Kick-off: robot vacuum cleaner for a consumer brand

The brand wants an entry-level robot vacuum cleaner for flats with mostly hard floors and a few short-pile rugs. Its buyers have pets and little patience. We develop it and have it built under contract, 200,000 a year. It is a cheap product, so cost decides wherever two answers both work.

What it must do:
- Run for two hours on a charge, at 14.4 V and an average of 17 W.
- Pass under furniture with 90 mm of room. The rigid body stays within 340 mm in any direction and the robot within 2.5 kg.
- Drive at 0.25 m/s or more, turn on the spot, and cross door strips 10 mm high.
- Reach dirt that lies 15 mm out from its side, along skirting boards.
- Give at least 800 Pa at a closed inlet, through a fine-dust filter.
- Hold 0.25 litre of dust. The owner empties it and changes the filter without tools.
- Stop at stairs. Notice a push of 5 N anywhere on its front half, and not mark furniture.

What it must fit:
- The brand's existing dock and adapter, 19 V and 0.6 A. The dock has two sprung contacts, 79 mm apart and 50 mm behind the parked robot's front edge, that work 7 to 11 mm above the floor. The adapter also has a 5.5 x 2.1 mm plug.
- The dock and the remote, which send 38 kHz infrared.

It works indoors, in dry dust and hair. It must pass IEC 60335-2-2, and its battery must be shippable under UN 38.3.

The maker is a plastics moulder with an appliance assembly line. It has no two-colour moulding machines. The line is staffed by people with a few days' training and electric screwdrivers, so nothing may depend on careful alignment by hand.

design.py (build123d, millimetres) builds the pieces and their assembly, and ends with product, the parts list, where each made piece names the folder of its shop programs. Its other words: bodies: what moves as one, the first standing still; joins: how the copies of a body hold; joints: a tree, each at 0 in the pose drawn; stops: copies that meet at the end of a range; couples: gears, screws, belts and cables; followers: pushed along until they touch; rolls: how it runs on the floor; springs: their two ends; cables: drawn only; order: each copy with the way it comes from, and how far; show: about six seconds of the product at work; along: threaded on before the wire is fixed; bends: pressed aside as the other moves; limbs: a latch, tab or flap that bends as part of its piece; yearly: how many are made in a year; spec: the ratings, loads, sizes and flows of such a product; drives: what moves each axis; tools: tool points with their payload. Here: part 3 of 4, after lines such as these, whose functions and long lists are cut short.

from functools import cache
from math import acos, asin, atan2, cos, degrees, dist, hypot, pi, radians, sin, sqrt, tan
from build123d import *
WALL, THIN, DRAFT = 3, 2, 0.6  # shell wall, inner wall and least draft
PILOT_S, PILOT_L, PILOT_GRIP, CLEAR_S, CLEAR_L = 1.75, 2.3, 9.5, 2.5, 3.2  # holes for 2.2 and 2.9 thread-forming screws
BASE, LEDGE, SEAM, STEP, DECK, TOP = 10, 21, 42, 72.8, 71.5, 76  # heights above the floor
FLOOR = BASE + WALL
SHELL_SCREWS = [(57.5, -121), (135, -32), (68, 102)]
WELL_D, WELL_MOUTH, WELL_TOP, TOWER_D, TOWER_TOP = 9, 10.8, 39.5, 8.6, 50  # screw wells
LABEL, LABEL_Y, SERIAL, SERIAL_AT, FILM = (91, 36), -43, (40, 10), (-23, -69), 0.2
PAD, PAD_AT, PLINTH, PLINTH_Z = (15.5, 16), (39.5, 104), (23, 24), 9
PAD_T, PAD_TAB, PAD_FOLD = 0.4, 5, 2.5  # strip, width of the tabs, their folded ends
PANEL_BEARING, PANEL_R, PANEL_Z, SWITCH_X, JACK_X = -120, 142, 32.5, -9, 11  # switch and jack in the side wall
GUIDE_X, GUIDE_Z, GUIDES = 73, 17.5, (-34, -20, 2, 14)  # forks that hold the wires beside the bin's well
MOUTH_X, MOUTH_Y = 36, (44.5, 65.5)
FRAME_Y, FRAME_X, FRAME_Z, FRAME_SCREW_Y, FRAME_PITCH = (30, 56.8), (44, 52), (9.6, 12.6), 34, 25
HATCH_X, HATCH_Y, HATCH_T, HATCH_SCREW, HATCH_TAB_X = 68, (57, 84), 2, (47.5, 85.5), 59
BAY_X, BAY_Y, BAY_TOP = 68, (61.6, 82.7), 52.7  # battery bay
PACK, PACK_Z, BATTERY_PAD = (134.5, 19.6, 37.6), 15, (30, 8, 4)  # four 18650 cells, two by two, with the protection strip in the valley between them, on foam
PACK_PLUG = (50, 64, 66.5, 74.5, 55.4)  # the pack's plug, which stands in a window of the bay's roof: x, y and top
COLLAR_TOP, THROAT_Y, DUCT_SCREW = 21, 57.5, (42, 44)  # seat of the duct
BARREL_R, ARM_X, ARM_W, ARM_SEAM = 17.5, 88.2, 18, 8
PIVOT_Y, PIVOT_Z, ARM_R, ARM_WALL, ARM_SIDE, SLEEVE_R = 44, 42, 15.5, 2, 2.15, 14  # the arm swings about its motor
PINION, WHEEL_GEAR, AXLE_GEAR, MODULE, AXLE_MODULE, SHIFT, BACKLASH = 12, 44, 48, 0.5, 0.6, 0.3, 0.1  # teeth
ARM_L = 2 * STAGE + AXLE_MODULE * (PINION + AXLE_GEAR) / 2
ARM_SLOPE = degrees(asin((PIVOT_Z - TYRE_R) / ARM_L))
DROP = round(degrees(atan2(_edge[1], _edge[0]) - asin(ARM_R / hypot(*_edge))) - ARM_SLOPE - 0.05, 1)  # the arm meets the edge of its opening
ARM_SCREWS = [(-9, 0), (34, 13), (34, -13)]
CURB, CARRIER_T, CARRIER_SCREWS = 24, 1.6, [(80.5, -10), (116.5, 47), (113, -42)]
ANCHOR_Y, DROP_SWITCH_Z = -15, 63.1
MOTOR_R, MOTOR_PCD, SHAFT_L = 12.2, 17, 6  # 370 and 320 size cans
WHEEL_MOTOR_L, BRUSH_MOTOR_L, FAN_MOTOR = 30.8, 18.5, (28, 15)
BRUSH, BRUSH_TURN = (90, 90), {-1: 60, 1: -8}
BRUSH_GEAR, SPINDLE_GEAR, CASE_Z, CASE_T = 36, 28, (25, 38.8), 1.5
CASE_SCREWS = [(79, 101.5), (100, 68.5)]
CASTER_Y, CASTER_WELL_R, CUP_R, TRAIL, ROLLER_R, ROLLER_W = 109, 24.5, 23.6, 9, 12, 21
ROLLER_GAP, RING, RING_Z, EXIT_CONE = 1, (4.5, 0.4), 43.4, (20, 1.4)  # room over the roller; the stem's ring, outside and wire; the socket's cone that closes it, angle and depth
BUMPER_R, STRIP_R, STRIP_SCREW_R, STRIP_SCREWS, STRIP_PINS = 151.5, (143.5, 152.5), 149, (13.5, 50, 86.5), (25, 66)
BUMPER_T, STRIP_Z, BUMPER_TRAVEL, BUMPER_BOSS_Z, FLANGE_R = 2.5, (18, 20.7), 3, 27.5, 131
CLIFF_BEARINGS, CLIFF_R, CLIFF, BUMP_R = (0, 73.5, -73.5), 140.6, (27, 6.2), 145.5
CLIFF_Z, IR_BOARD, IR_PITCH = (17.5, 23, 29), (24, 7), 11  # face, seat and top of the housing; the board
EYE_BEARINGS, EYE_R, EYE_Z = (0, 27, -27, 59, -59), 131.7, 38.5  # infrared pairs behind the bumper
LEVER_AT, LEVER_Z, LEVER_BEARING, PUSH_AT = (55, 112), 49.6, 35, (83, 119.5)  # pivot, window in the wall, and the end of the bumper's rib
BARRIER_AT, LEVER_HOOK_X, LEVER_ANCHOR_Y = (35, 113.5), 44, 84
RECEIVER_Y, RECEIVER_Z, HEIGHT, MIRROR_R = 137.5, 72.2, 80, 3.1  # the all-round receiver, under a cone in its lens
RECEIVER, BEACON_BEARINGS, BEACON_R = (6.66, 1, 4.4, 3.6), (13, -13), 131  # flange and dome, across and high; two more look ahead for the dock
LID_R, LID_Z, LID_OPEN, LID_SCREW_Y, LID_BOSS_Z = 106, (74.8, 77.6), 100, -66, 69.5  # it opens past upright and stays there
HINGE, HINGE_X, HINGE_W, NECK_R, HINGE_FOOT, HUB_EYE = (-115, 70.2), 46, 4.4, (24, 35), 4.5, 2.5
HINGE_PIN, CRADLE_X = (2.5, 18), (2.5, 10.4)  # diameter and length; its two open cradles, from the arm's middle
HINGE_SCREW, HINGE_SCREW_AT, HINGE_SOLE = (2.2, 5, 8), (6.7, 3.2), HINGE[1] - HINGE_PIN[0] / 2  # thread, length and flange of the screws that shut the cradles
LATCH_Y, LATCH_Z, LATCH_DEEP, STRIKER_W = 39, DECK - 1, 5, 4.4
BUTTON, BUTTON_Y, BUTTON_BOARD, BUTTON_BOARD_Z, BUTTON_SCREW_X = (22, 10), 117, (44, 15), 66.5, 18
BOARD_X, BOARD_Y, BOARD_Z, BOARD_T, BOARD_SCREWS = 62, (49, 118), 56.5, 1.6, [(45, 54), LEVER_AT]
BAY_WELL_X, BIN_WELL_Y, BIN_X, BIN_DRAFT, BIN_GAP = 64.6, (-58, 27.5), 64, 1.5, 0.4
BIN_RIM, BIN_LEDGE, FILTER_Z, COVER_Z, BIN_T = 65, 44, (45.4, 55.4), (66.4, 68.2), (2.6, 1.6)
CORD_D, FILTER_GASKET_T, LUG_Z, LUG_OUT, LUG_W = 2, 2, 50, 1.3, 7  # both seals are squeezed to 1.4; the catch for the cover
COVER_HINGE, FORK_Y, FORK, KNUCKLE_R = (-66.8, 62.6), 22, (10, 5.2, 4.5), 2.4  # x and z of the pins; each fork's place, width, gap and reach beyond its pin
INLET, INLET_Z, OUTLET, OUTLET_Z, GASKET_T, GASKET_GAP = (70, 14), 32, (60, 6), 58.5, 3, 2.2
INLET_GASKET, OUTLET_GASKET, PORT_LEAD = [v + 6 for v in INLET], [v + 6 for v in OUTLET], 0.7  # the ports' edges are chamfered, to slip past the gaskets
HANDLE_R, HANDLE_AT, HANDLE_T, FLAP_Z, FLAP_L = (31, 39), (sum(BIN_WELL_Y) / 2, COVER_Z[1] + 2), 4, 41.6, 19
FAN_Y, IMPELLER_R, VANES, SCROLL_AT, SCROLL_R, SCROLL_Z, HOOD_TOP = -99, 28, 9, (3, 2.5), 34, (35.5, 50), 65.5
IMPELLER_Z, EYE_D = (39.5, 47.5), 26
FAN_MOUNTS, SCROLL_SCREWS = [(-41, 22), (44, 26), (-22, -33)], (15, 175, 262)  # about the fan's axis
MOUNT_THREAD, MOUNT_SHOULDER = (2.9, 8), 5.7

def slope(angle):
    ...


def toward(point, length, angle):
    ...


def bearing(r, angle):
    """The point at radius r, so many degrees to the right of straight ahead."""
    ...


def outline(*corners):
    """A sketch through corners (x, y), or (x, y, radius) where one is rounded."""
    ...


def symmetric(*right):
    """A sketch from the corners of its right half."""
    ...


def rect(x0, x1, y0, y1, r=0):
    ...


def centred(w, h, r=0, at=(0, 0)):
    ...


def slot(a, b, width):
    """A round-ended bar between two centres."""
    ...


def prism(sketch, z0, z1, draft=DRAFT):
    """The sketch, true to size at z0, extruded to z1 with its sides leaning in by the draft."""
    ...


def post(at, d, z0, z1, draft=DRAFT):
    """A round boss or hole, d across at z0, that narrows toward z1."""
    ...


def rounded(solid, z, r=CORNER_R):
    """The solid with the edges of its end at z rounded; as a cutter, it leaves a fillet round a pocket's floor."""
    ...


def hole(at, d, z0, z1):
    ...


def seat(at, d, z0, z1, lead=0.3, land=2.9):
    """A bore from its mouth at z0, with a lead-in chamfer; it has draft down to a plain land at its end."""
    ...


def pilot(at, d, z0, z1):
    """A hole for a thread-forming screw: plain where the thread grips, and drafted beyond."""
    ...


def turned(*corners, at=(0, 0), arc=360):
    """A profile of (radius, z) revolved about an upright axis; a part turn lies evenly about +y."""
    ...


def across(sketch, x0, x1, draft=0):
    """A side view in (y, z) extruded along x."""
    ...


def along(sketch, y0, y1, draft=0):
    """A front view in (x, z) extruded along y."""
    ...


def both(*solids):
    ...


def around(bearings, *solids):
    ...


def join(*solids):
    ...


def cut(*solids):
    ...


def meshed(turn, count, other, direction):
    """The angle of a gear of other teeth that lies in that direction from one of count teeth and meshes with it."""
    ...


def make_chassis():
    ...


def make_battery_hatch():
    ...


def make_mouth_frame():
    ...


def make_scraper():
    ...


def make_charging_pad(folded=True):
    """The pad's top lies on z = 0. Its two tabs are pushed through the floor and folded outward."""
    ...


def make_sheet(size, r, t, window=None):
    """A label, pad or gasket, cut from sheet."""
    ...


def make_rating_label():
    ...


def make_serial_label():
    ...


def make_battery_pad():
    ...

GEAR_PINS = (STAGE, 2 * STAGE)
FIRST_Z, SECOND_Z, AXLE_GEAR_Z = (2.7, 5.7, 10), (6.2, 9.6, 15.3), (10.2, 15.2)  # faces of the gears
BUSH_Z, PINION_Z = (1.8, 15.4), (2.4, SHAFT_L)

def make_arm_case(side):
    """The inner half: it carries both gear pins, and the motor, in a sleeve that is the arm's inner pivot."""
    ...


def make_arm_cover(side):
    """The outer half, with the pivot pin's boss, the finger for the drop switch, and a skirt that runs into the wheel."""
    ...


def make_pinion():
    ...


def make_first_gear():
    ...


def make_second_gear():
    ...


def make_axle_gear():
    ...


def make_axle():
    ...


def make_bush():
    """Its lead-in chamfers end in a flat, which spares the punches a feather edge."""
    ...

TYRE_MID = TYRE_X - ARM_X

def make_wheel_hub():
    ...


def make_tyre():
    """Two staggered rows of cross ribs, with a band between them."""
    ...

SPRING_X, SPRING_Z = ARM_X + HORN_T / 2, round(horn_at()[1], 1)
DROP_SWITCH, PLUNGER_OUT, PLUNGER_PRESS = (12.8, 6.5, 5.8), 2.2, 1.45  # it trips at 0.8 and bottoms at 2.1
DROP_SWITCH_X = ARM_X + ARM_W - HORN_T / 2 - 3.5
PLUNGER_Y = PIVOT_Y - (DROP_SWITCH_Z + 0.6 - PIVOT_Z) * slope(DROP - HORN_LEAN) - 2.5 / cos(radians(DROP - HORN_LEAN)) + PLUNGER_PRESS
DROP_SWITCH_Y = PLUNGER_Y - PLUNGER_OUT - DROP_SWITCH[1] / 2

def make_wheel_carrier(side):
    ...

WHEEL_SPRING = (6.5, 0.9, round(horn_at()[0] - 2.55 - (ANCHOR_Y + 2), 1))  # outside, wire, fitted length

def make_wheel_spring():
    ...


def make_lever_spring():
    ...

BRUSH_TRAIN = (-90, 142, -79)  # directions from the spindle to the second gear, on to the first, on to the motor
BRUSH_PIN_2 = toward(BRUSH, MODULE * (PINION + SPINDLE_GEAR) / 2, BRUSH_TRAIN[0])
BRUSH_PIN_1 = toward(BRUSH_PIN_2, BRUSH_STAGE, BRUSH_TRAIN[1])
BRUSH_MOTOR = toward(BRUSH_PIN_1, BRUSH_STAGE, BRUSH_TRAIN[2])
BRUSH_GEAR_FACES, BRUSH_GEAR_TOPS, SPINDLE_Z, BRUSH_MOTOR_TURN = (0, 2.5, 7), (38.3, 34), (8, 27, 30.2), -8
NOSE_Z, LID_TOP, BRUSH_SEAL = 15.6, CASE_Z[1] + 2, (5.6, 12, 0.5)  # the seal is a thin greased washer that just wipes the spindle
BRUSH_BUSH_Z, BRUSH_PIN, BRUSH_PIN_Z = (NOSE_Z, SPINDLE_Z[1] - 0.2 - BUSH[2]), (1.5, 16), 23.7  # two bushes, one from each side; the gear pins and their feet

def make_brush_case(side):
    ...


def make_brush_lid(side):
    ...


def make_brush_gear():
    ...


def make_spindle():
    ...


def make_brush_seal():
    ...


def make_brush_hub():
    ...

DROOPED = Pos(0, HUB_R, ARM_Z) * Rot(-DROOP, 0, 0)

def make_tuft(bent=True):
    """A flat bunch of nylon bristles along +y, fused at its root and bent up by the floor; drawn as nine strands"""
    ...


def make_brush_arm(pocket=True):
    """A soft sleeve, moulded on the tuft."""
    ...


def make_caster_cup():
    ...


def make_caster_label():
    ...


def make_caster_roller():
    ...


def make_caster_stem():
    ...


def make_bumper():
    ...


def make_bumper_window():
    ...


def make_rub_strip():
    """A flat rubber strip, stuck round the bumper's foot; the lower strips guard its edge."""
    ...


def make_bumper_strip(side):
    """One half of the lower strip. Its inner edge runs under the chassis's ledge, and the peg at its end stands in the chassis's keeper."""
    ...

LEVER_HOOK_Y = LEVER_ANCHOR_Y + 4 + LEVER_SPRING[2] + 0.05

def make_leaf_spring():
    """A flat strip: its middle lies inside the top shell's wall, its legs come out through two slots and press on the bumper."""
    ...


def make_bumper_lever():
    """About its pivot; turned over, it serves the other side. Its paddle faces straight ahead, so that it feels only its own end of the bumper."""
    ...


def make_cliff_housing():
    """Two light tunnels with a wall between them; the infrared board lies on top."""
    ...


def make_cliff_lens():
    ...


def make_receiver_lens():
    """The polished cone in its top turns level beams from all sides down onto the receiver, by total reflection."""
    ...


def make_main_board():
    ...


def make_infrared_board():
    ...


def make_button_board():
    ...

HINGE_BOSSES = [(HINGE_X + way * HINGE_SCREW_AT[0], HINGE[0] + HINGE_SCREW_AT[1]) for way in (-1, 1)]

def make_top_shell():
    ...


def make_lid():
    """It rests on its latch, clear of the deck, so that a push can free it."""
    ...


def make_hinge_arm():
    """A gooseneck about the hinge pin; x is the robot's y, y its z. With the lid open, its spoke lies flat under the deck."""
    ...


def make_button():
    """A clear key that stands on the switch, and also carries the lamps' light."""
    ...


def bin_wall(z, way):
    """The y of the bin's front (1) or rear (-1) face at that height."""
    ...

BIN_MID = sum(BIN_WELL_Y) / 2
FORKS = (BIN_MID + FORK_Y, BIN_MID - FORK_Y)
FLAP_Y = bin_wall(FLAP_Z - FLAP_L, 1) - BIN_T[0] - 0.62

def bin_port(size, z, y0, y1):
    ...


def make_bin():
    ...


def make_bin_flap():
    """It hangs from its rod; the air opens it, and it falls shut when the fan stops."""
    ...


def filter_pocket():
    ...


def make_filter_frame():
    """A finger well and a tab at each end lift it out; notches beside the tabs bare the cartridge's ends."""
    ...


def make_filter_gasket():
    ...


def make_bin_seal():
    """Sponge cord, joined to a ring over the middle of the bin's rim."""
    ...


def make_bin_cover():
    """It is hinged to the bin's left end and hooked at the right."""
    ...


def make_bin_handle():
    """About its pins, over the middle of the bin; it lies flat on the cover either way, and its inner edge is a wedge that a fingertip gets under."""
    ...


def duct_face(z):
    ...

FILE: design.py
def make_duct():
    """An elbow from the mouth to the bin's inlet."""
    (w, h), low = INLET, COLLAR_TOP
    top, rear = INLET_Z + h / 2, MOUTH_Y[0] + 0.4
    with BuildPart() as duct:
        side = outline((duct_face(INLET_Z) + 1, INLET_Z - h / 2 - THIN), (rear - THIN, INLET_Z - h / 2 - THIN), (rear - THIN, low), (THROAT_Y + THIN, low), (THROAT_Y + THIN - 0.3, top + THIN, 14), (duct_face(INLET_Z) + 1, top + THIN))
        join(across(side, -40, 40) & prism(rect(-w / 2 - 2.4, w / 2 + 2.4, 20, 70), low, top + 5))
        flange = outline((duct_face(low), low), (duct_face(low) + 2.8, low), (duct_face(low) + 2.5, top + 4), (duct_face(top + 4), top + 4))
        join(across(flange, -w / 2 - 4, w / 2 + 4), *both(prism(slot(DUCT_SCREW, (w / 2 + 1, DUCT_SCREW[1] + 3), 6), low, low + THIN, 1)))
        rise = outline((rear, low - 1), (THROAT_Y, low - 1), (THROAT_Y - 0.3, top - 0.3, 12), (rear + 0.2, top - 0.3))
        cut(across(rise, -40, 40) & prism(rect(-w / 2 - 0.4, w / 2 + 0.4, 20, 70), low - 1, top), duct_port(), *both(hole(DUCT_SCREW, CLEAR_S, low, low + 3)))
    return duct.part


def duct_port():
    return bin_port(INLET, INLET_Z, BIN_WELL_Y[1] - 1, MOUTH_Y[0] + 0.7)


def make_inlet_gasket():
    """Both gaskets are soft open-cell polyurethane, 5 kPa at a quarter's squeeze; each presses on the bin with about 2 N."""
    return make_sheet(INLET_GASKET, 2, GASKET_T, INLET)


def make_outlet_gasket():
    return make_sheet(OUTLET_GASKET, 2, GASKET_T, OUTLET)


# ---------------------------------------------------------------- fan: about its axis

HOOD_Z = SCROLL_Z[1] + THIN
HOOD_FRONT = bin_wall(HOOD_Z, -1) - GASKET_GAP - FAN_Y
SCROLL_BOSSES = [toward(SCROLL_AT, SCROLL_R + 3.4, a) for a in SCROLL_SCREWS]


def scroll_plan(grow):
    """A circle off the impeller's axis, and the outlet, which runs back to the slots in the wall."""
    x, y = SCROLL_AT
    with BuildSketch() as plan:
        with Locations(SCROLL_AT):
            Circle(SCROLL_R + grow)
        end = 0 if grow else 3
        add(outline((x + 11 - grow, y), (x + SCROLL_R + grow - 0.2, y), (x + SCROLL_R + grow - 0.2, -39.5 - end), (x + 11 - grow, -43.5 - end)))
    return plan.face()


def hood_plan(inset):
    x = OUTLET[0] / 2 + 4 - inset
    return symmetric((x, HOOD_FRONT - inset, 3 - inset), (x, 24, 9 - inset), (14 - inset, -19 + inset, 13 - inset))


def make_scroll():
    """Its outside is widest at the floor."""
    (low, high), floor = SCROLL_Z, SCROLL_Z[0] + THIN
    with BuildPart() as scroll:
        join(*[s for end in (low, high) for s in (prism(scroll_plan(1.6 + (high - floor) * slope(DRAFT)), floor, end), *[post(at, 5.2, floor, end) for at in SCROLL_BOSSES])])
        join(*[prism(slot(at, (at[0] * 0.65, at[1] * 0.65), 11.5), low, floor, 0) for at in FAN_MOUNTS], post((0, 0), FAN_MOTOR[0] + 3, low, low - 2, 1))
        cut(rounded(prism(scroll_plan(0), high, floor), floor), post((0, 0), FAN_MOTOR[0] + 0.2, low, low - 2, -1), hole((0, 0), 6.5, low, high), *[hole((way * MOTOR_PCD / 2, 0), 2.2, low, high) for way in (-1, 1)],
            *[hole(at, 7, low, floor) for at in FAN_MOUNTS], *[s for at in SCROLL_BOSSES for s in (pilot(at, PILOT_S, high, high - 6), post(at, 2.5, low, high - 7.2, 1))])
    return scroll.part


def make_fan_cover():
    high = SCROLL_Z[1]
    with BuildPart() as cover:
        with BuildSketch(Plane.XY.offset(high)):
            add([scroll_plan(1.6), hood_plan(0)])
            with Locations(*SCROLL_BOSSES):
                Circle(2.8)
        extrude(amount=THIN)
        join(prism(hood_plan(1.7), HOOD_Z, HOOD_Z + 1.2, 3))  # a tongue that locates the hood
        cut(prism(symmetric((OUTLET[0] / 2 + 1, HOOD_FRONT - 3, 0.5), (OUTLET[0] / 2 + 1, 24.2, 6), (11, -16, 10)), HOOD_Z, HOOD_Z + 2, 0),
            hole((0, 0), EYE_D + 1.2, high, HOOD_Z + 2), *[hole(at, CLEAR_S, high, HOOD_Z) for at in SCROLL_BOSSES])
    return cover.part


def hood_port():
    return bin_port(OUTLET, OUTLET_Z, HOOD_FRONT + 1, HOOD_FRONT - 2.4)


def make_fan_hood():
    with BuildPart() as hood:
        join(prism(hood_plan(0), HOOD_Z, HOOD_TOP, BIN_DRAFT))
        cut(rounded(prism(hood_plan(1.6), HOOD_Z, HOOD_TOP - 1.6, BIN_DRAFT), HOOD_TOP - 1.6), hood_port())
    return hood.part


def vanes():
    """They curve backward, and their tips are welded into grooves in the shroud."""
    with BuildSketch() as vane:
        SlotArc(Edge.make_three_point_arc(toward((0, 0), 14.5, 6), toward((0, 0), 20, 30), toward((0, 0), IMPELLER_R - 1.8, 48)), 1.6)
    blade = vane.face() if vane.face().normal_at().Z > 0 else -vane.face()
    return around([360 * k / VANES for k in range(VANES)], prism(blade, IMPELLER_Z[0] + 1, IMPELLER_Z[1] + 0.5, 1.5))


def make_impeller():
    """It turns clockwise, seen from above."""
    low = IMPELLER_Z[0]
    with BuildPart() as impeller:
        join(turned((0, low - 1), (3, low - 1), (3.1, low), (IMPELLER_R, low), (IMPELLER_R, low + 1.4), (3.6, low + 1.4, 2), (2.4, low + 5), (0, low + 5)))
        join(*vanes())
        cut(seat((0, 0), 1.94, low - 1, low + 5, 0.2, 6))
    return impeller.part


def make_shroud():
    high, neck = IMPELLER_Z[1], EYE_D / 2
    with BuildPart() as shroud:
        join(turned((neck - 1.05, high, 1.5), (IMPELLER_R, high), (IMPELLER_R, high + 1.6), (neck + 0.08, high + 1.6, 0.4), (neck, HOOD_Z - 0.2), (neck - 1.15, HOOD_Z - 0.2)))
        cut(*vanes())
    return shroud.part


# ---------------------------------------------------------------- bought parts

@cache
def make_screw(d, length, head=None, high=None):
    """A pan head with a cross recess; thread-forming screws have a point."""
    point = 0.8 * d if head is None else 0.12 * d
    head, high = head or 1.9 * d, high or 0.83 * d
    with BuildPart() as screw:
        join(turned((0, -length), (d / 2 - min(point, 0.4 * d), -length), (d / 2, point - length), (d / 2, 0), (head / 2, 0), (head / 2, 0.5 * high), (0.44 * head, 0.84 * high), (0.32 * head, high), (0, high)))
        cut(*around((0, 90), across(outline((-0.3 * head, high), (-0.08 * head, 0.3 * high), (0.08 * head, 0.3 * high), (0.3 * head, high)), -0.06 * head, 0.06 * head)))
    return screw.part


@cache
def make_pin(d, length):
    with BuildPart() as pin:
        Cylinder(d / 2, length, align=(Align.CENTER, Align.CENTER, Align.MIN))
        chamfer(pin.edges().filter_by(GeomType.CIRCLE), 0.1 * d)
    return pin.part


def make_motor(d, length, screw, encoder=False):
    """The can, with its face on z = 0, two tapped holes 17 apart, and its terminals or its encoder board."""
    with BuildPart() as motor:
        join(turned((0, -length), (d / 2, -length), (d / 2, -0.7), (d / 2 - 0.7, 0), (3.2, 0), (3.2, 1.6), (0, 1.6)))
        if encoder:
            join(hole((0, 0), d - 2, -length, -length - 1.6), prism(centred(4, 11, 0, (-9, 0)), -length - 1.6, -length - 5, 0))
        elif d < FAN_MOTOR[0]:
            join(*[prism(centred(0.5, 2, 0, (way * 9, 0)), -length, -length - 2, 0) for way in (-1, 1)])
        cut(hole((0, 0), 2.1, 2, -length - 2), *[hole((way * MOTOR_PCD / 2, 0), screw, 0, -3.5) for way in (-1, 1)])
    return motor.part


def make_rotor(length, shaft, magnet=False):
    with BuildPart() as rotor:
        join(hole((0, 0), 2, shaft, -length - 2 * magnet))
        if magnet:
            join(hole((0, 0), 12, -length - 2, -length - 4.5))
    return rotor.part


def make_battery():
    with BuildPart() as pack:
        join(across(centred(*PACK[1:], PACK[1] / 2 - 0.2), -PACK[0] / 2, PACK[0] / 2))
        chamfer(pack.faces().filter_by(Axis.X).edges(), 0.8)
        join(Pos(-Vector(PACK_AT)) * prism(rect(*PACK_PLUG[:4]), PACK_PLUG[4], PACK_Z + PACK[2] - 4, 0))
    return pack.part


def make_drop_switch():
    """A long-stroke microswitch on its side, with two holes 6.5 apart; the plunger points along +y."""
    with BuildPart() as switch:
        Box(*DROP_SWITCH)
        join(*[prism(centred(0.9, 3, 0, (x, -DROP_SWITCH[1] / 2 - 1.5)), -0.25, 0.25, 0) for x in (-5.08, 5.08)])
        cut(*[hole((way * 3.25, -1), 2, -3, 3) for way in (-1, 1)], prism(rect(2.85, 4.15, 0.2, 4), -1.5, 1.5, 0))
    return switch.part


def make_drop_plunger():
    with BuildPart() as plunger:
        join(prism(rect(2.9, 4.1, 2.3, DROP_SWITCH[1] / 2 + PLUNGER_OUT), -1.45, 1.45, 0))
    return plunger.part


def make_light_barrier():
    """A slotted photo-interrupter that hangs under the board."""
    with BuildPart() as barrier:
        Box(13, 6.4, 10.5, align=(Align.CENTER, Align.CENTER, Align.MAX))
        with Locations((0, 0, -3)):
            Box(5, 7, 8, align=(Align.CENTER, Align.CENTER, Align.MAX), mode=Mode.SUBTRACT)
    return barrier.part


def make_tact_switch():
    with BuildPart() as switch:
        Box(6, 6, 2, align=(Align.CENTER, Align.CENTER, Align.MIN))
        cut(hole((0, 0), 3.1, 0.7, 2))
    return switch.part


def make_tact_plunger():
    with BuildPart() as plunger:
        join(hole((0, 0), 3, 1, 2.5))
    return plunger.part


def make_main_switch():
    """A KCD11 rocker for a 13.5 x 8.7 cut-out; the panel's face is z = 0."""
    with BuildPart() as switch:
        join(prism(centred(15, 10.5, 0.8), 0, 1.5, 0), prism(centred(13.5, 8.7, 0.3), 0, -10, 0), along(outline((-5.2, 1.5), (5.2, 1.5), (4.6, 4.2), (0, 2.6), (-5.2, 2)), -3.3, 3.3))
        join(*[prism(centred(0.6, 3.6, 0, (x, 0)), -10, -14, 0) for x in (-2.5, 2.5)], *both(along(outline((6.7, -1.9), (7.2, -1.9), (6.7, -6)), -2.5, 2.5)))
    return switch.part


def make_jack():
    with BuildPart() as jack:
        join(turned((0, -13), (3.25, -13), (3.25, -8), (4, -8), (4, 0), (5, 0), (5, 2), (2.85, 2), (2.85, -7), (1, -7), (1, 0), (0, 0)))
    return jack.part


def make_jack_nut():
    with BuildPart() as nut:
        with BuildSketch():
            RegularPolygon(5, 6, major_radius=False)
            Circle(4, mode=Mode.SUBTRACT)
        extrude(amount=2)
    return nut.part


def make_latch():
    """A push-push latch for a 12 x 8 cut-out in a 2 mm panel, whose face is z = 0; drawn latched, in one piece"""
    with BuildPart() as latch:
        join(prism(centred(12, 8, 0.5), 0, -15, 0), prism(centred(14, 10, 1), 0, 1, 0), *both(along(outline((5.9, -2.05), (6.6, -2.05), (5.9, -7)), -2.5, 2.5)))
        cut(prism(centred(5.6, 4.8, 0.5), 1, -LATCH_DEEP, 0))
    return latch.part


def make_receiver():
    flange, thick, dome, high = RECEIVER
    with BuildPart() as receiver:
        join(turned((0, 0), (flange / 2, 0), (flange / 2, thick), (dome / 2, thick), (dome / 2, high, 1.6), (0, high)))
    return receiver.part


def make_grommet():
    with BuildPart() as grommet:
        join(turned((2, -2), (5, -2), (5, 0), (3.5, 0), (3.5, THIN), (5, THIN), (5, THIN + 2), (2, THIN + 2)))
    return grommet.part

def make_shoulder_screw():
    """Its shoulder seats on the post, at z = 0, and its wide head keeps the grommet."""
    (d, length), high = MOUNT_THREAD, MOUNT_SHOULDER
    with BuildPart() as screw:
        join(turned((0, -length), (0.3, -length), (d / 2, 2 - length), (d / 2, 0), (2, 0), (2, high), (4.5, high), (4.5, high + 0.8), (2.8, high + 0.8), (2.2, high + 2.2), (0, high + 2.2)))
        cut(*around((0, 90), across(outline((-1.6, high + 2.2), (-0.4, high + 0.4), (0.4, high + 0.4), (1.6, high + 2.2)), -0.35, 0.35)))
    return screw.part


def make_flange_screw():
    d, length, flange = HINGE_SCREW
    with BuildPart() as screw:
        join(turned((0, -length), (0.5, -length), (d / 2, 0.8 - length), (d / 2, 0), (flange / 2, 0), (flange / 2, 0.6), (2.1, 0.6), (1.6, 2), (0, 2)))
        cut(*around((0, 90), across(outline((-1.2, 2), (-0.3, 0.6), (0.3, 0.6), (1.2, 2)), -0.25, 0.25)))
    return screw.part


def make_grip_ring():
    """A split ring of spring wire; a pull of about 15 N on the caster draws it into the socket's cone, which closes it."""
    with BuildPart() as ring:
        with BuildSketch(Plane.XZ), Locations(((RING[0] - RING[1]) / 2, 0)):
            Circle(RING[1] / 2)
        revolve(axis=Axis.Z, revolution_arc=310)
    return ring.part


def make_mesh():
    w, h = filter_pocket()
    return make_sheet((w - 2, h - 2), 2, 0.4)


def make_hepa_filter():
    """Pleated paper in a card rim."""
    (w, h), high, pleats = filter_pocket(), FILTER_Z[1] - FILTER_Z[0] - 2, 16
    step = (w - 4) / pleats / 2
    folds = [(2 - w / 2 + k * step, 0.2 if k % 2 else high - 1.4) for k in range(2 * pleats + 1)]
    with BuildPart() as cartridge:
        with BuildSketch():
            RectangleRounded(w + 0.09, h + 0.09, 2)  # a push fit in the frame
            Rectangle(w - 4.2, h - 4, mode=Mode.SUBTRACT)
        extrude(amount=high)
        chamfer(cartridge.faces().sort_by(Axis.Z)[0].outer_wire().edges(), 0.4)
        join(along(outline(*folds, *[(x, z + 1.2) for x, z in reversed(folds)]), 1.5 - h / 2, h / 2 - 1.5))
    return cartridge.part


def socket_size(series, pins):
    """Width, depth and height of a JST side-entry socket."""
    return {"SH": (pins + 2, 4.25, 2.9), "GH": (1.25 * pins + 3.25, 4.1, 4.3), "PH": (2 * pins + 3.9, 7.6, 5.5), "XH": (2.5 * pins + 2.4, 11.5, 6.1)}[series]


@cache
def make_socket(series, pins):
    """A keyed socket with its plug in it; its mouth lies on y = 0 and faces +y."""
    w, deep, high = socket_size(series, pins)
    with BuildPart() as socket:
        join(prism(rect(-w / 2, w / 2, -deep, 0), 0, high, 0), prism(rect(0.9 - w / 2, w / 2 - 0.9, 0, 2), 0.7, high - 0.7, 0), prism(rect(-0.8, 0.8, 0, 2), high - 0.7, high, 0))
    return socket.part


# ---------------------------------------------------------------- places

SIDES = (1, -1)  # right, left
FLIP = Rot(180, 0, 0)  # a screw that goes in from below
BOARD_TOP = BOARD_Z + BOARD_T
EDGES = {"front": (0, BOARD_Y[1] - 1), "right": (-90, BOARD_X - 1), "rear": (180, BOARD_Y[0] + 1), "left": (90, 1 - BOARD_X)}
SOCKETS = {  # series, pins, edge of the main board, place along it
    "right wheel": ("PH", 5, "rear", 32), "left wheel": ("PH", 5, "rear", -32), "battery": ("XH", 3, "right", 64), "fan": ("PH", 3, "rear", 16),
    "switch": ("XH", 2, "left", 64), "jack": ("PH", 2, "rear", -16), "pads": ("PH", 2, "front", 12), "button": ("GH", 5, "front", 22.2),
    "right drop": ("SH", 2, "rear", 54), "left drop": ("SH", 2, "rear", -54), "right brush": ("GH", 2, "right", 75), "left brush": ("GH", 2, "left", 75),
    "cliff 1": ("GH", 3, "front", -23.4), "cliff 2": ("GH", 3, "right", 84), "cliff 3": ("GH", 3, "left", 84), "receiver": ("SH", 3, "front", 3), "beacons": ("GH", 4, "front", -6),
    "eye 1": ("GH", 3, "front", -15), "eye 2": ("GH", 3, "front", 46), "eye 3": ("GH", 3, "front", -46), "eye 4": ("GH", 3, "right", 93.5), "eye 5": ("GH", 3, "left", 93.5)}


def socket_place(name):
    _, _, edge, spot = SOCKETS[name]
    turn, line = EDGES[edge]
    return Pos(*((spot, line) if edge in ("front", "rear") else (line, spot)), BOARD_TOP) * Rot(0, 0, turn)


def sockets(series, pins):
    return [socket_place(name) * make_socket(series, pins) for name, kind in SOCKETS.items() if kind[:2] == (series, pins)]


def at(side, point, z):
    return Pos(side * point[0], point[1], z)


def arm(side, x=0, y=0, z=0, turn=0):
    """A place on a wheel arm."""
    frame = Plane((side * ARM_X, PIVOT_Y, PIVOT_Z), x_dir=(0, -cos(radians(ARM_SLOPE)), -sin(radians(ARM_SLOPE))), z_dir=(side, 0, 0))
    return Location(frame) * Pos(x, y, z) * Rot(0, 0, turn)


def wheel_turns():
    """The angles of first, second and axle gear, with the pinion at 0."""
    first = meshed(0, PINION, WHEEL_GEAR, 0)
    second = meshed(first, PINION, WHEEL_GEAR, 0)
    return first, second, meshed(second, PINION, AXLE_GEAR, 0)


def brush(side, z=0):
    return at(side, BRUSH, z) * Rot(0, 0, BRUSH_TURN[side] - 90)


def brush_turns(side):
    """The angles of first gear, second gear and pinion."""
    ways = [a if side > 0 else 180 - a for a in BRUSH_TRAIN]
    second = meshed(BRUSH_TURN[side] - 90, SPINDLE_GEAR, PINION, ways[0])
    first = meshed(second, BRUSH_GEAR, PINION, ways[1])
    return first, second, meshed(first, BRUSH_GEAR, PINION, ways[2])


def brush_motor(side):
    return at(side, BRUSH_MOTOR, LID_TOP) * Rot(0, 0, side * BRUSH_MOTOR_TURN) * FLIP


def drop_switch(side):
    return Pos(side * DROP_SWITCH_X, DROP_SWITCH_Y, DROP_SWITCH_Z) * Rot(0, 90 - 90 * side, 0)


def on_rim(angle, r, z):
    return Rot(0, 0, -angle) * Pos(0, r, z)


OUTWARD = Rot(-90, 0, 0)  # z to +y
CASTER, FAN = Pos(0, CASTER_Y, 0), Pos(0, FAN_Y, 0)
PANEL = on_rim(PANEL_BEARING, PANEL_R, PANEL_Z)
PACK_AT = (0, sum(BAY_Y) / 2, PACK_Z + PACK[2] / 2)
SPRING_START = ANCHOR_Y + 2

if __name__ == "__main__":
    pinion, bush, brush_gear, brush_arm, tuft, infrared_board = make_pinion(), make_bush(), make_brush_gear(), make_brush_arm(), make_tuft(), make_infrared_board()
    first_gear, second_gear, axle_gear, axle, hub, tyre = make_first_gear(), make_second_gear(), make_axle_gear(), make_axle(), make_wheel_hub(), make_tyre()
    spindle, brush_hub, housing, lens, lever = make_spindle(), make_brush_hub(), make_cliff_housing(), make_cliff_lens(), make_bumper_lever()
    small, long, large, m2, m3 = make_screw(2.2, 6.5), make_screw(2.2, 13), make_screw(2.9, 9.5), make_screw(2, 4, 4, 1.6), make_screw(3, 5, 5.6, 2.4)
    assembly = Compound(children=[
        make_chassis(),  # Chassis-1
        make_top_shell(),  # Top shell-1
        *[at(s, point, WELL_TOP) * FLIP * make_screw(2.9, 19) for point in SHELL_SCREWS for s in SIDES],  # Shell screw
        Pos(0, LABEL_Y, BASE) * make_rating_label(),  # Rating label-1
        Pos(*SERIAL_AT, BASE - FILM) * make_serial_label(),  # Serial label-1
        *[at(s, PAD_AT, PLINTH_Z) * make_charging_pad() for s in SIDES],  # Charging pad
        Pos(*PACK_AT) * make_battery(),  # Battery-1
        *[Pos(s * 20, PACK_AT[1] + 0.5, BASE + HATCH_T) * make_battery_pad() for s in SIDES],  # Battery pad
        make_battery_hatch(),  # Battery hatch-1
        *[at(s, HATCH_SCREW, BASE + 1.8) * FLIP * small for s in SIDES],  # Hatch screw
        make_scraper(),  # Scraper-1
        make_mouth_frame(),  # Mouth frame-1
        *[Pos(k * FRAME_PITCH, FRAME_SCREW_Y, FRAME_Z[0] + 1.8) * FLIP * small for k in (-1, 0, 1)],  # Frame screw
        arm(1) * make_arm_case(1),  # Right arm case-1
        arm(-1) * make_arm_case(-1),  # Left arm case-1
        arm(1) * make_arm_cover(1),  # Right arm cover-1
        arm(-1) * make_arm_cover(-1),  # Left arm cover-1
        *[arm(s, x, y, ARM_W) * make_screw(2.2, 16) for s in SIDES for x, y in ARM_SCREWS],  # Arm screw
        *[arm(s, turn=90 * s) * make_motor(2 * MOTOR_R, WHEEL_MOTOR_L, 3, True) for s in SIDES],  # Wheel motor
        *[arm(s) * make_rotor(WHEEL_MOTOR_L, SHAFT_L, True) for s in SIDES],  # Wheel rotor
        *[arm(s, 0, way * MOTOR_PCD / 2, ARM_WALL) * m3 for s in SIDES for way in SIDES],  # Wheel motor screw
        *[arm(s, z=PINION_Z[0]) * pinion for s in SIDES],  # Pinion
        *[arm(s, GEAR_PINS[0], 0, FIRST_Z[0], wheel_turns()[0]) * first_gear for s in SIDES],  # First gear
        *[arm(s, GEAR_PINS[1], 0, SECOND_Z[0], wheel_turns()[1]) * second_gear for s in SIDES],  # Second gear
        *[arm(s, ARM_L, 0, AXLE_GEAR_Z[0], wheel_turns()[2]) * axle_gear for s in SIDES],  # Axle gear
        *[arm(s, x, 0, 1) * make_pin(2, 16) for s in SIDES for x in GEAR_PINS],  # Gear pin
        *[arm(s, z=13.2) * make_pin(4, 10) for s in SIDES],  # Pivot pin
        *[arm(s, ARM_L, 0, z) * bush for s in SIDES for z in BUSH_Z],  # Bush
        *[arm(s, ARM_L) * axle for s in SIDES],  # Axle
        *[arm(s, ARM_L, 0, TYRE_MID) * hub for s in SIDES],  # Wheel hub
        *[arm(s, ARM_L, 0, TYRE_MID) * tyre for s in SIDES],  # Tyre
        make_wheel_carrier(1),  # Right carrier-1
        make_wheel_carrier(-1),  # Left carrier-1
        *[at(s, point, CURB + 2.4) * large for s in SIDES for point in CARRIER_SCREWS],  # Carrier screw
        *[Pos(s * SPRING_X, SPRING_START, SPRING_Z) * OUTWARD * make_wheel_spring() for s in SIDES],  # Wheel spring
        *[drop_switch(s) * make_drop_switch() for s in SIDES],  # Drop switch
        *[drop_switch(s) * make_drop_plunger() for s in SIDES],  # Drop plunger
        make_brush_case(1),  # Right brush case-1
        make_brush_case(-1),  # Left brush case-1
        make_brush_lid(1),  # Right brush lid-1
        make_brush_lid(-1),  # Left brush lid-1
        *[at(s, point, LID_TOP) * long for s in SIDES for point in CASE_SCREWS],  # Case screw
        *[brush_motor(s) * make_motor(2 * MOTOR_R, BRUSH_MOTOR_L, 2) for s in SIDES],  # Brush motor
        *[brush_motor(s) * make_rotor(BRUSH_MOTOR_L, SHAFT_L) for s in SIDES],  # Brush rotor
        *[brush_motor(s) * Pos(way * MOTOR_PCD / 2, 0, LID_TOP - CASE_Z[1]) * m2 for s in SIDES for way in SIDES],  # Brush motor screw
        *[at(s, BRUSH_MOTOR, LID_TOP - PINION_Z[0]) * Rot(0, 0, brush_turns(s)[2]) * FLIP * pinion for s in SIDES],  # Pinion
        *[at(s, pin, z) * Rot(0, 0, turn) * FLIP * brush_gear for s in SIDES for pin, z, turn in zip((BRUSH_PIN_1, BRUSH_PIN_2), BRUSH_GEAR_TOPS, brush_turns(s))],  # Brush gear
        *[at(s, pin, BRUSH_PIN_Z) * make_pin(*BRUSH_PIN) for s in SIDES for pin in (BRUSH_PIN_1, BRUSH_PIN_2)],  # Brush pin
        *[brush(s, z) * bush for s in SIDES for z in BRUSH_BUSH_Z],  # Bush
        *[brush(s, NOSE_Z - BRUSH_SEAL[2]) * make_brush_seal() for s in SIDES],  # Brush seal
        *[brush(s) * spindle for s in SIDES],  # Spindle
        *[brush(s) * brush_hub for s in SIDES],  # Brush hub
        *[brush(s) * Rot(0, 0, a) * brush_arm for s in SIDES for a in (0, 120, 240)],  # Brush arm
        *[brush(s) * Rot(0, 0, a) * DROOPED * tuft for s in SIDES for a in (0, 120, 240)],  # Tuft
        *[brush(s, SPINDLE_Z[0] - 1.4) * FLIP * make_screw(2.5, 6.5) for s in SIDES],  # Brush screw
        CASTER * make_caster_cup(),  # Caster cup-1
        CASTER * make_caster_label(),  # Caster label-1
        CASTER * make_caster_stem(),  # Caster stem-1
        CASTER * Pos(0, 0, RING_Z) * make_grip_ring(),  # Stem ring-1
        CASTER * Pos(-14, TRAIL, ROLLER_R) * Rot(0, 90, 0) * make_pin(2, 28),  # Caster axle-1
        CASTER * Pos(0, TRAIL, ROLLER_R) * Rot(0, 90, 0) * make_caster_roller(),  # Caster roller-1
        make_bumper(),  # Bumper-1
        make_bumper_window(),  # Bumper window-1
        make_rub_strip(),  # Rub strip-1
        make_bumper_strip(1),  # Right bumper strip-1
        make_bumper_strip(-1),  # Left bumper strip-1
        *[on_rim(s * a, STRIP_SCREW_R, STRIP_Z[0] + 1.5) * FLIP * small for s in SIDES for a in STRIP_SCREWS],  # Strip screw
        Pos(0, RECEIVER_Y, 0) * make_receiver_lens(),  # Receiver lens-1
        Pos(0, RECEIVER_Y, RECEIVER_Z) * make_receiver(),  # Receiver-1
        *[on_rim(a, BEACON_R, EYE_Z) * OUTWARD * make_receiver() for a in BEACON_BEARINGS],  # Receiver
        Pos(0, 0, SEAM) * make_leaf_spring(),  # Leaf spring-1
        *[at(s, LEVER_AT, LEVER_Z) * Rot(0, 90 - 90 * s, 0) * lever for s in SIDES],  # Bumper lever
        *[Pos(s * LEVER_HOOK_X, LEVER_ANCHOR_Y + 4.03, LEVER_Z) * OUTWARD * make_lever_spring() for s in SIDES],  # Lever spring
        *[at(s, BARRIER_AT, BOARD_Z) * make_light_barrier() for s in SIDES],  # Light barrier
        *[on_rim(a, CLIFF_R, 0) * housing for a in CLIFF_BEARINGS],  # Cliff housing
        *[on_rim(a, CLIFF_R, CLIFF_Z[0]) * Pos(s * 5.6, 0, 0) * lens for a in CLIFF_BEARINGS for s in SIDES],  # Cliff lens
        *[on_rim(a, CLIFF_R - 0.3, CLIFF_Z[2] + BOARD_T) * FLIP * infrared_board for a in CLIFF_BEARINGS],  # Infrared board
        *[on_rim(a, EYE_R, EYE_Z) * OUTWARD * infrared_board for a in EYE_BEARINGS],  # Infrared board
        Pos(0, 0, BOARD_Z) * make_main_board(),  # Main board-1
        *[at(s, point, BOARD_TOP) * small for s in SIDES for point in BOARD_SCREWS],  # Board screw
        *sockets("XH", 3),  # Battery socket
        *sockets("XH", 2),  # Switch socket
        *sockets("PH", 5),  # Wheel socket
        *sockets("PH", 3),  # Power socket
        *sockets("PH", 2),  # Supply socket
        *sockets("GH", 5),  # Button socket
        *sockets("GH", 4),  # Beacon socket
        *sockets("GH", 3),  # Sensor socket
        *sockets("GH", 2),  # Small socket
        *sockets("SH", 3),  # Receiver socket
        *sockets("SH", 2),  # Drop socket
        PANEL * Pos(SWITCH_X, 0, 0) * OUTWARD * make_main_switch(),  # Main switch-1
        PANEL * Pos(JACK_X, 0, 0) * OUTWARD * make_jack(),  # Charging jack-1
        PANEL * Pos(JACK_X, -3.85, 0) * OUTWARD * make_jack_nut(),  # Jack nut-1
        Pos(0, BUTTON_Y, BUTTON_BOARD_Z) * make_button_board(),  # Button board-1
        *[Pos(s * BUTTON_SCREW_X, BUTTON_Y, BUTTON_BOARD_Z) * FLIP * small for s in SIDES],  # Button screw
        Pos(0, BUTTON_Y, BUTTON_BOARD_Z + BOARD_T) * make_tact_switch(),  # Tact switch-1
        Pos(0, BUTTON_Y, BUTTON_BOARD_Z + BOARD_T) * make_tact_plunger(),  # Tact plunger-1
        Pos(0, BUTTON_Y, 0) * make_button(),  # Button-1
        make_lid(),  # Lid-1
        *[Location(Plane.YZ) * Pos(*HINGE, s * HINGE_X) * make_hinge_arm() for s in SIDES],  # Hinge arm
        *[Location(Plane.YZ) * Pos(*HINGE, s * HINGE_X - HINGE_PIN[1] / 2) * make_pin(*HINGE_PIN) for s in SIDES],  # Hinge pin
        *[at(s, point, HINGE_SOLE) * FLIP * make_flange_screw() for s in SIDES for point in HINGE_BOSSES],  # Hinge screw
        *[Pos(s * HINGE_X, LID_SCREW_Y, LID_BOSS_Z - HINGE_FOOT) * FLIP * make_screw(2.2, 9.5) for s in SIDES],  # Lid screw
        Pos(0, LATCH_Y, LATCH_Z) * make_latch(),  # Lid latch-1
        make_duct(),  # Duct-1
        *[at(s, DUCT_SCREW, COLLAR_TOP + THIN) * small for s in SIDES],  # Duct screw
        Pos(0, duct_face(INLET_Z), INLET_Z) * Rot(90 - BIN_DRAFT, 0, 0) * make_inlet_gasket(),  # Inlet gasket-1
        Pos(0, bin_wall(OUTLET_Z, -1) - GASKET_GAP, OUTLET_Z) * Rot(BIN_DRAFT - 90, 0, 0) * make_outlet_gasket(),  # Outlet gasket-1
        make_bin(),  # Bin-1
        Pos(0, FLAP_Y, FLAP_Z) * Rot(90, 0, 0) * make_bin_flap(),  # Bin flap-1
        make_filter_frame(),  # Filter frame-1
        Pos(0, BIN_MID, FILTER_Z[0] - FILTER_GASKET_T) * make_filter_gasket(),  # Filter gasket-1
        Pos(0, BIN_MID, FILTER_Z[0] + 1.6) * make_mesh(),  # Coarse filter-1
        Pos(0, BIN_MID, FILTER_Z[0] + 2) * make_hepa_filter(),  # HEPA filter-1
        Pos(0, 0, COVER_Z[0] - CORD_D / 2) * make_bin_seal(),  # Bin seal-1
        make_bin_cover(),  # Bin cover-1
        *[Pos(COVER_HINGE[0], y - FORK[0] / 2, COVER_HINGE[1]) * OUTWARD * make_pin(2, FORK[0]) for y in FORKS],  # Cover pin
        Pos(0, *HANDLE_AT) * make_bin_handle(),  # Bin handle-1
        *[Pos(s * (HANDLE_R[1] - 6.6), *HANDLE_AT) * Rot(0, 90 * s, 0) * make_pin(2, 10) for s in SIDES],  # Handle pin
        FAN * make_scroll(),  # Scroll-1
        FAN * make_fan_cover(),  # Fan cover-1
        FAN * make_fan_hood(),  # Fan hood-1
        *[FAN * Pos(*point, HOOD_Z) * small for point in SCROLL_BOSSES],  # Scroll screw
        FAN * Pos(0, 0, SCROLL_Z[0]) * make_motor(*FAN_MOTOR, 2),  # Fan motor-1
        FAN * Pos(0, 0, SCROLL_Z[0]) * make_rotor(FAN_MOTOR[1], 9),  # Fan rotor-1
        *[FAN * Pos(s * MOTOR_PCD / 2, 0, SCROLL_Z[0] + THIN) * m2 for s in SIDES],  # Fan motor screw
        FAN * make_impeller(),  # Impeller-1
        FAN * make_shroud(),  # Shroud-1
        *[FAN * Pos(*point, SCROLL_Z[0]) * make_grommet() for point in FAN_MOUNTS],  # Fan mount
        *[FAN * Pos(*point, SCROLL_Z[0] - 2) * make_shoulder_screw() for point in FAN_MOUNTS],  # Mount screw
    ])


# ---------------------------------------------------------------- product

def copies(name, *numbers):
    return [f"{name}-{n}" for n in numbers]


def made(folder, material, finish, **more):
    return {"folder": folder, "material": material, "finish": finish, **more}


def bought(name, finish, material, grams, **more):
    return {"bought": name, "finish": finish, "material": material, "grams": grams, **more}


def face_holes(d, pitch):
    return [{"male": False, "d": d, "pitch": pitch, "from": [way * MOTOR_PCD / 2, 0, 0], "to": [way * MOTOR_PCD / 2, 0, -3.5]} for way in SIDES]


def put(names, way=None, travel=30, **more):
    return {"put": [names] if isinstance(names, str) else names, **({"from": way, "travel": travel} if way else {}), **more}


def group(name, *steps):
    return {"group": name, "steps": list(steps)}


def hinge(name, on, point, axis, **more):
    return {"name": name, "type": "hinge", "on": on, "moves": name, "at": list(point), "axis": axis, **more}


def slide(name, on, point, axis, limits, **more):
    return {"name": name, "type": "slide", "on": on, "moves": name, "at": list(point), "axis": axis, "range": limits, **more}


X, Y, UP, DOWN = [1, 0, 0], [0, 1, 0], [0, 0, 1], [0, 0, -1]
BLACK, GLOSS, WHITE, SMOKE = "#23262b plastic", "#0e0f11 plastic", "white plastic", "#1a1420 plastic"
# Motor shafts and pressed pins carry a knurl that stands 0.1 proud where it grips the plastic; they are drawn plain
WHEEL_MOTOR = "DC motor 370 12 V 3 W 4800 rpm with Hall encoder and knurled shaft"
BRUSH_MOTOR_NAME = "DC motor 320 12 V 1.5 W 3400 rpm with knurled shaft"
FAN_MOTOR_NAME = "brushless fan motor 2815 14.4 V 11 W 14000 rpm with driver and knurled shaft"
DROP_SWITCH_NAME = "long-stroke microswitch 12.8 x 6.5 x 5.8, 2.1 mm travel, 30 V 0.1 A"
WHEEL_RATIO = (WHEEL_GEAR / PINION) ** 2 * AXLE_GEAR / PINION
BRUSH_RATIO = (BRUSH_GEAR / PINION) ** 2 * SPINDLE_GEAR / PINION
GEARING = 0.9**3  # what three plastic stages pass on


def one_side(s):
    """Bodies, joins, joints, drives and steps of the wheel module, brush drive and bumper lever on one side."""
    n, side, Side, out = (1, "right", "Right", X) if s > 0 else (2, "left", "Left", [-1, 0, 0])
    one, pair, three = (lambda name: f"{name}-{n}"), (lambda name: copies(name, 2 * n - 1, 2 * n)), (lambda name: copies(name, 3 * n - 2, 3 * n - 1, 3 * n))
    case, cover, carrier, brush_case, brush_lid = (f"{Side} {name}-1" for name in ("arm case", "arm cover", "carrier", "brush case", "brush lid"))
    pins, bushes, gears, brush_pins, brush_bushes, brush_pinion = pair("Gear pin"), pair("Bush"), pair("Brush gear"), pair("Brush pin"), copies("Bush", 2 * n + 3, 2 * n + 4), f"Pinion-{2 + n}"
    wheel, swing, inward, point = f"{side} wheel", f"{side} arm", [-s, 0, 0], lambda x: arm(s, x, 0, ARM_SEAM).position
    upright = lambda name, place, z: hinge(f"{side} {name}", "chassis", (s * place[0], place[1], z), UP)
    couple = lambda follows, drive, ratio, *between: {"follows": f"{side} {follows}", "drive": f"{side} {drive}", "ratio": -ratio / PINION, "between": list(between)}
    return {
        "bodies": {swing: [case, cover, one("Wheel motor"), one("Pivot pin"), *three("Arm screw"), *pair("Wheel motor screw"), *pins, *bushes],
                   wheel: [one("Axle"), one("Axle gear"), one("Wheel hub"), one("Tyre")], f"{side} second gear": [one("Second gear")], f"{side} first gear": [one("First gear")],
                   f"{side} rotor": [one("Wheel rotor"), one("Pinion")], f"{side} drop switch": [one("Drop plunger")], f"{side} lever": [one("Bumper lever")],
                   f"{side} brush": [one("Spindle"), one("Brush hub"), one("Brush screw"), *three("Brush arm"), *three("Tuft")],
                   f"{side} brush gear 1": gears[:1], f"{side} brush gear 2": gears[1:], f"{side} brush rotor": [one("Brush rotor"), brush_pinion]},
        "joins": [[one("Pinion"), one("Wheel rotor"), "press"], *[[pin, case, "press"] for pin in pins], [bushes[0], case, "press"], [bushes[1], cover, "press"], [one("Pivot pin"), cover, "press"],
                  [one("Axle gear"), one("Axle"), "press"], [one("Wheel hub"), one("Axle"), "press"], [one("Tyre"), one("Wheel hub"), "press"],
                  [one("Drop switch"), carrier, "glue"],
                  [brush_pinion, one("Brush rotor"), "press"], *[[name, brush_case, "press"] for name in brush_pins + brush_bushes], [one("Brush seal"), brush_case, "glue"],
                  *[[a, t, "overmould"] for a, t in zip(three("Brush arm"), three("Tuft"))], *[[a, one("Brush hub"), "glue"] for a in three("Brush arm")],
                  [one("Light barrier"), "Main board-1", "solder"], [one("Battery pad"), "Battery hatch-1", "glue"], [one("Handle pin"), "Bin handle-1", "press"], [one("Cover pin"), "Bin-1", "press"],
                  [one("Charging pad"), "Chassis-1", "stake"]],  # its tabs are folded over
        "joints": [hinge(swing, "chassis", point(0), X, range=[0, DROP], lifted=True), hinge(wheel, swing, point(ARM_L), [-1, 0, 0]),
                   *[hinge(f"{side} {name}", swing, point(x), [-1, 0, 0]) for name, x in (("second gear", GEAR_PINS[1]), ("first gear", GEAR_PINS[0]), ("rotor", 0))],
                   slide(f"{side} drop switch", "chassis", (s * (DROP_SWITCH_X + 3.5), PLUNGER_Y, DROP_SWITCH_Z), Y, [-2.1, 0]),
                   upright("brush", BRUSH, SPINDLE_Z[1]), upright("brush gear 2", BRUSH_PIN_2, BRUSH_GEAR_TOPS[1]), upright("brush gear 1", BRUSH_PIN_1, BRUSH_GEAR_TOPS[0]), upright("brush rotor", BRUSH_MOTOR, LID_TOP),
                   hinge(f"{side} lever", "chassis", (s * LEVER_AT[0], LEVER_AT[1], LEVER_Z), [0, 0, -s], range=[0, 8])],
        "stops": [{"joint": swing, "at": 0, "between": [case, carrier]}, {"joint": swing, "at": DROP, "between": [case, "Chassis-1"]}],
        "couples": [couple("second gear", "wheel", AXLE_GEAR, one("Second gear"), one("Axle gear")), couple("first gear", "second gear", WHEEL_GEAR, one("First gear"), one("Second gear")),
                    couple("rotor", "first gear", WHEEL_GEAR, one("Pinion"), one("First gear")), couple("brush gear 2", "brush", SPINDLE_GEAR, gears[1], one("Spindle")),
                    couple("brush gear 1", "brush gear 2", BRUSH_GEAR, *gears), couple("brush rotor", "brush gear 1", BRUSH_GEAR, brush_pinion, gears[0])],
        "followers": [{"joint": f"{side} lever", "between": [one("Bumper lever"), "Bumper-1"], "toward": -1}, {"joint": f"{side} drop switch", "between": [one("Drop plunger"), cover], "toward": 1}],
        "springs": [{"copy": one("Wheel spring"), "from": ["chassis", [s * SPRING_X, SPRING_START, SPRING_Z]], "to": [swing, [s * SPRING_X, SPRING_START + WHEEL_SPRING[2], SPRING_Z]]},
                    {"copy": one("Lever spring"), "from": ["chassis", [s * LEVER_HOOK_X, LEVER_ANCHOR_Y + 4, LEVER_Z]], "to": [f"{side} lever", [s * LEVER_HOOK_X, LEVER_HOOK_Y, LEVER_Z]]}],
        "bends": [[t, "Scraper-1"] for t in three("Tuft")],  # their tips also graze the roller when it swings toward them
        "drives": [{"joint": wheel, "by": [one("Wheel motor"), one("Wheel rotor")], "rated": round(0.0025 * WHEEL_RATIO * GEARING, 2), "peak": 0.3, "speed": round(4800 * 6 / WHEEL_RATIO), "brake": False},
                   {"joint": f"{side} brush", "by": [one("Brush motor"), one("Brush rotor")], "rated": round(0.002 * BRUSH_RATIO * GEARING, 2), "peak": 0.08, "speed": round(3400 * 6 / BRUSH_RATIO), "brake": False}],
        "order": [
            group(f"{side} arm cover", put(cover), put(bushes[1], inward), put(one("Pivot pin"), out)),
            group(f"{side} axle", put(one("Axle")), put(one("Axle gear"), out)),
            group(f"{side} wheel", put(one("Wheel hub")), put(one("Tyre"), inward)),
            group(swing, put(case), put([bushes[0], *pins], out), put([one("Wheel motor"), one("Wheel rotor")], inward), put(pair("Wheel motor screw"), out), put(one("Pinion"), out),
                  put(one("First gear"), out), put(one("Second gear"), out), put(f"@{side} axle", out), put(f"@{side} arm cover", out, 40), put(three("Arm screw"), out), put(f"@{side} wheel", out)),
            put(f"@{swing}", UP, 70), put(carrier, UP, 60), put(three("Carrier screw"), UP, 50), put([one("Drop switch"), one("Drop plunger")], UP), put(one("Wheel spring"), UP),
            group(f"{side} brush lid", put(brush_lid), put([one("Brush motor"), one("Brush rotor")], UP), put(pair("Brush motor screw"), DOWN), put(brush_pinion, DOWN)),
            group(f"{side} brush drive", put(brush_case), put([brush_bushes[1], *brush_pins], UP), put(brush_bushes[0], DOWN), put(one("Brush seal"), DOWN), put(one("Spindle"), UP), put(gears[1], UP), put(gears[0], UP), put(f"@{side} brush lid", UP)),
            put(f"@{side} brush drive", UP, 60), put(pair("Case screw"), UP, 40)],
        "last": [*[group(a, put(t), put(a, in_place="poured")) for a, t in zip(three("Brush arm"), three("Tuft"))],
                 group(f"{side} brush", put(one("Brush hub")), *[put(f"@{a}", DOWN) for a in three("Brush arm")]), put(f"@{side} brush", DOWN), put(one("Brush screw"), DOWN)]}


RIGHT, LEFT = one_side(1), one_side(-1)
EITHER = {key: RIGHT[key] + LEFT[key] for key in RIGHT if key != "bodies"}
SOCKET_KINDS = {("PH", 5): "Wheel socket", ("PH", 3): "Power socket", ("PH", 2): "Supply socket", ("GH", 5): "Button socket", ("GH", 4): "Beacon socket", ("GH", 3): "Sensor socket", ("GH", 2): "Small socket",
                ("SH", 3): "Receiver socket", ("SH", 2): "Drop socket", ("XH", 3): "Battery socket", ("XH", 2): "Switch socket"}  # plugs that fit the same socket have the same pin-out
SOCKET_COPIES = [f"{piece}-{k + 1}" for kind, piece in SOCKET_KINDS.items() for k in range(sum(v[:2] == kind for v in SOCKETS.values()))]
PANEL_OUT = [*bearing(1, PANEL_BEARING), 0]

# ---------------------------------------------------------------- cables

def cable(d, colour, *corners, starts_on="chassis"):
    """A lead along straight runs, bent at each corner to a radius of 3.4 diameters."""
    points = [Vector(c) for c in corners]
    ways = [(b - a).normalized() for a, b in zip(points, points[1:])]
    through = [(points[0], ways[0])]
    for corner, before, after in zip(points[1:], ways, ways[1:]):
        back = 3.4 * d * slope(before.get_angle(after) / 2)
        through += [(corner - before * back, before), (corner + after * back, after)]
    through.append((points[-1], ways[-1]))
    return {"d": d, "finish": f"{colour} plastic", "through": [["chassis" if k else starts_on, [round(v, 2) for v in p], [round(v, 3) for v in way]] for k, (p, way) in enumerate(through)]}


def loom(d, colours, *stations, **more):
    """Wires side by side; each station is a corner of the middle one and the step from there to the next wire."""
    steps = [k - (len(colours) - 1) / 2 for k in range(len(colours))]
    return [cable(d, colour, *[Vector(corner) + Vector(step) * k for corner, step in stations], **more) for k, colour in zip(steps, colours)]


def spot(place, x, y, z):
    return (place * Pos(x, y, z)).position


def plug(name, out, pin=0):
    """The last corner of a lead, so far in front of its plug, and its end in the plug."""
    series, pins, *_ = SOCKETS[name]
    x, z = pin * {"SH": 0.5, "GH": 0.625, "PH": 1, "XH": 1.25}[series], socket_size(series, pins)[2] / 2
    return [spot(socket_place(name), x, 2 + y, z) for y in (out, 0)]


def side_cables(s):
    side, cliff, near, far = ("right", 2, 2, 4) if s > 0 else ("left", 3, 3, 5)
    p = lambda x, y, z: (s * x, y, z)
    rim = lambda angle, r, z: on_rim(s * angle, r, z).position
    encoder = [spot(arm(s, turn=90 * s), -9, 0, -WHEEL_MOTOR_L - out) for out in (5, 13)]
    leads = [*loom(1, ["red", "black", "green", "yellow", "blue"][::-s], (encoder[0], (0, 1.2, 0)), (encoder[1], p(-1, 1, 0)), (p(41, 32.5, 50), p(-1.4, 0, 0)),
                   *zip(plug(f"{side} wheel", 13), [p(-2, 0, 0)] * 2), starts_on=f"{side} arm"),
             cable(1, "grey", rim(CLIFF_BEARINGS[1], CLIFF_R - 0.3, CLIFF_Z[2] + BOARD_T), rim(CLIFF_BEARINGS[1], CLIFF_R - 0.3, 34), p(124, 52, 44), p(116, 64, 58), *plug(f"cliff {cliff}", 38)),
             cable(1, "grey", rim(EYE_BEARINGS[1], EYE_R - 0.5, EYE_Z), rim(EYE_BEARINGS[1], EYE_R - 0.5, 44), *plug(f"eye {near}", 5.5)),
             cable(1, "grey", rim(EYE_BEARINGS[3], EYE_R - 0.5, EYE_Z), rim(EYE_BEARINGS[3], EYE_R - 0.5, 46), *plug(f"eye {far}", 30)),
             cable(1.2, "red" if s > 0 else "black", p(PAD_AT[0], PAD_AT[1] + 10.4, FLOOR + PAD_T), p(PAD_AT[0], PAD_AT[1] + 10.4, 24), p(26, 117, 38), (SOCKETS["pads"][3] + s, 122, 42 + s), *plug("pads", 5.5, s)),
             cable(1, "grey", rim(BEACON_BEARINGS[0], BEACON_R, EYE_Z), rim(BEACON_BEARINGS[0], BEACON_R - 5, EYE_Z), p(24, 128, 48), (SOCKETS["beacons"][3] + 1.2 * s, 128, 50), *plug("beacons", 7, 2 * s))]
    for pin, colour in ((1, "red"), (-1, "black")):
        past_red = [p(74, 80, LID_TOP + BRUSH_MOTOR_L + 1)] if s > 0 > pin else []
        leads.append(cable(1, colour, spot(brush_motor(s), -9 * s * pin, 0, -BRUSH_MOTOR_L - 1), *past_red, *plug(f"{side} brush", 5, pin)))
        tag = p(DROP_SWITCH_X - 5.08 * pin, DROP_SWITCH_Y - DROP_SWITCH[1] / 2 - 2.8, DROP_SWITCH_Z)
        leads.append(cable(0.8, "blue", tag, p(93, 24 + pin, 59.4), p(80 + pin, 24 + pin, 59), p(74 + pin, 40 + pin, 59), *plug(f"{side} drop", 7 - pin, -s * pin)))
    return leads


def panel_wire(k, colour, x, depth, name):
    """One of four wires from the switch panel, which lie one on the other in the guides beside the bin's well."""
    z, rise, top, pin = GUIDE_Z + 1.4 * k, 26 - 1.4 * k, 61.4 + 1.5 * k, (-1, 1, 1, -1)[k]
    trunk = [spot(PANEL, x, -depth, 0), spot(PANEL, x, -depth - 7, 0), (-GUIDE_X - 12, -56, z), (-GUIDE_X, -44, z), (-GUIDE_X, rise, z), (-GUIDE_X, rise, top)]
    corner, end = plug(name, 10 + (-pin if name == "jack" else pin), pin)
    return cable(1.2, colour, *trunk, *([(-GUIDE_X, corner.Y, top)] if name == "jack" else []), corner, end)
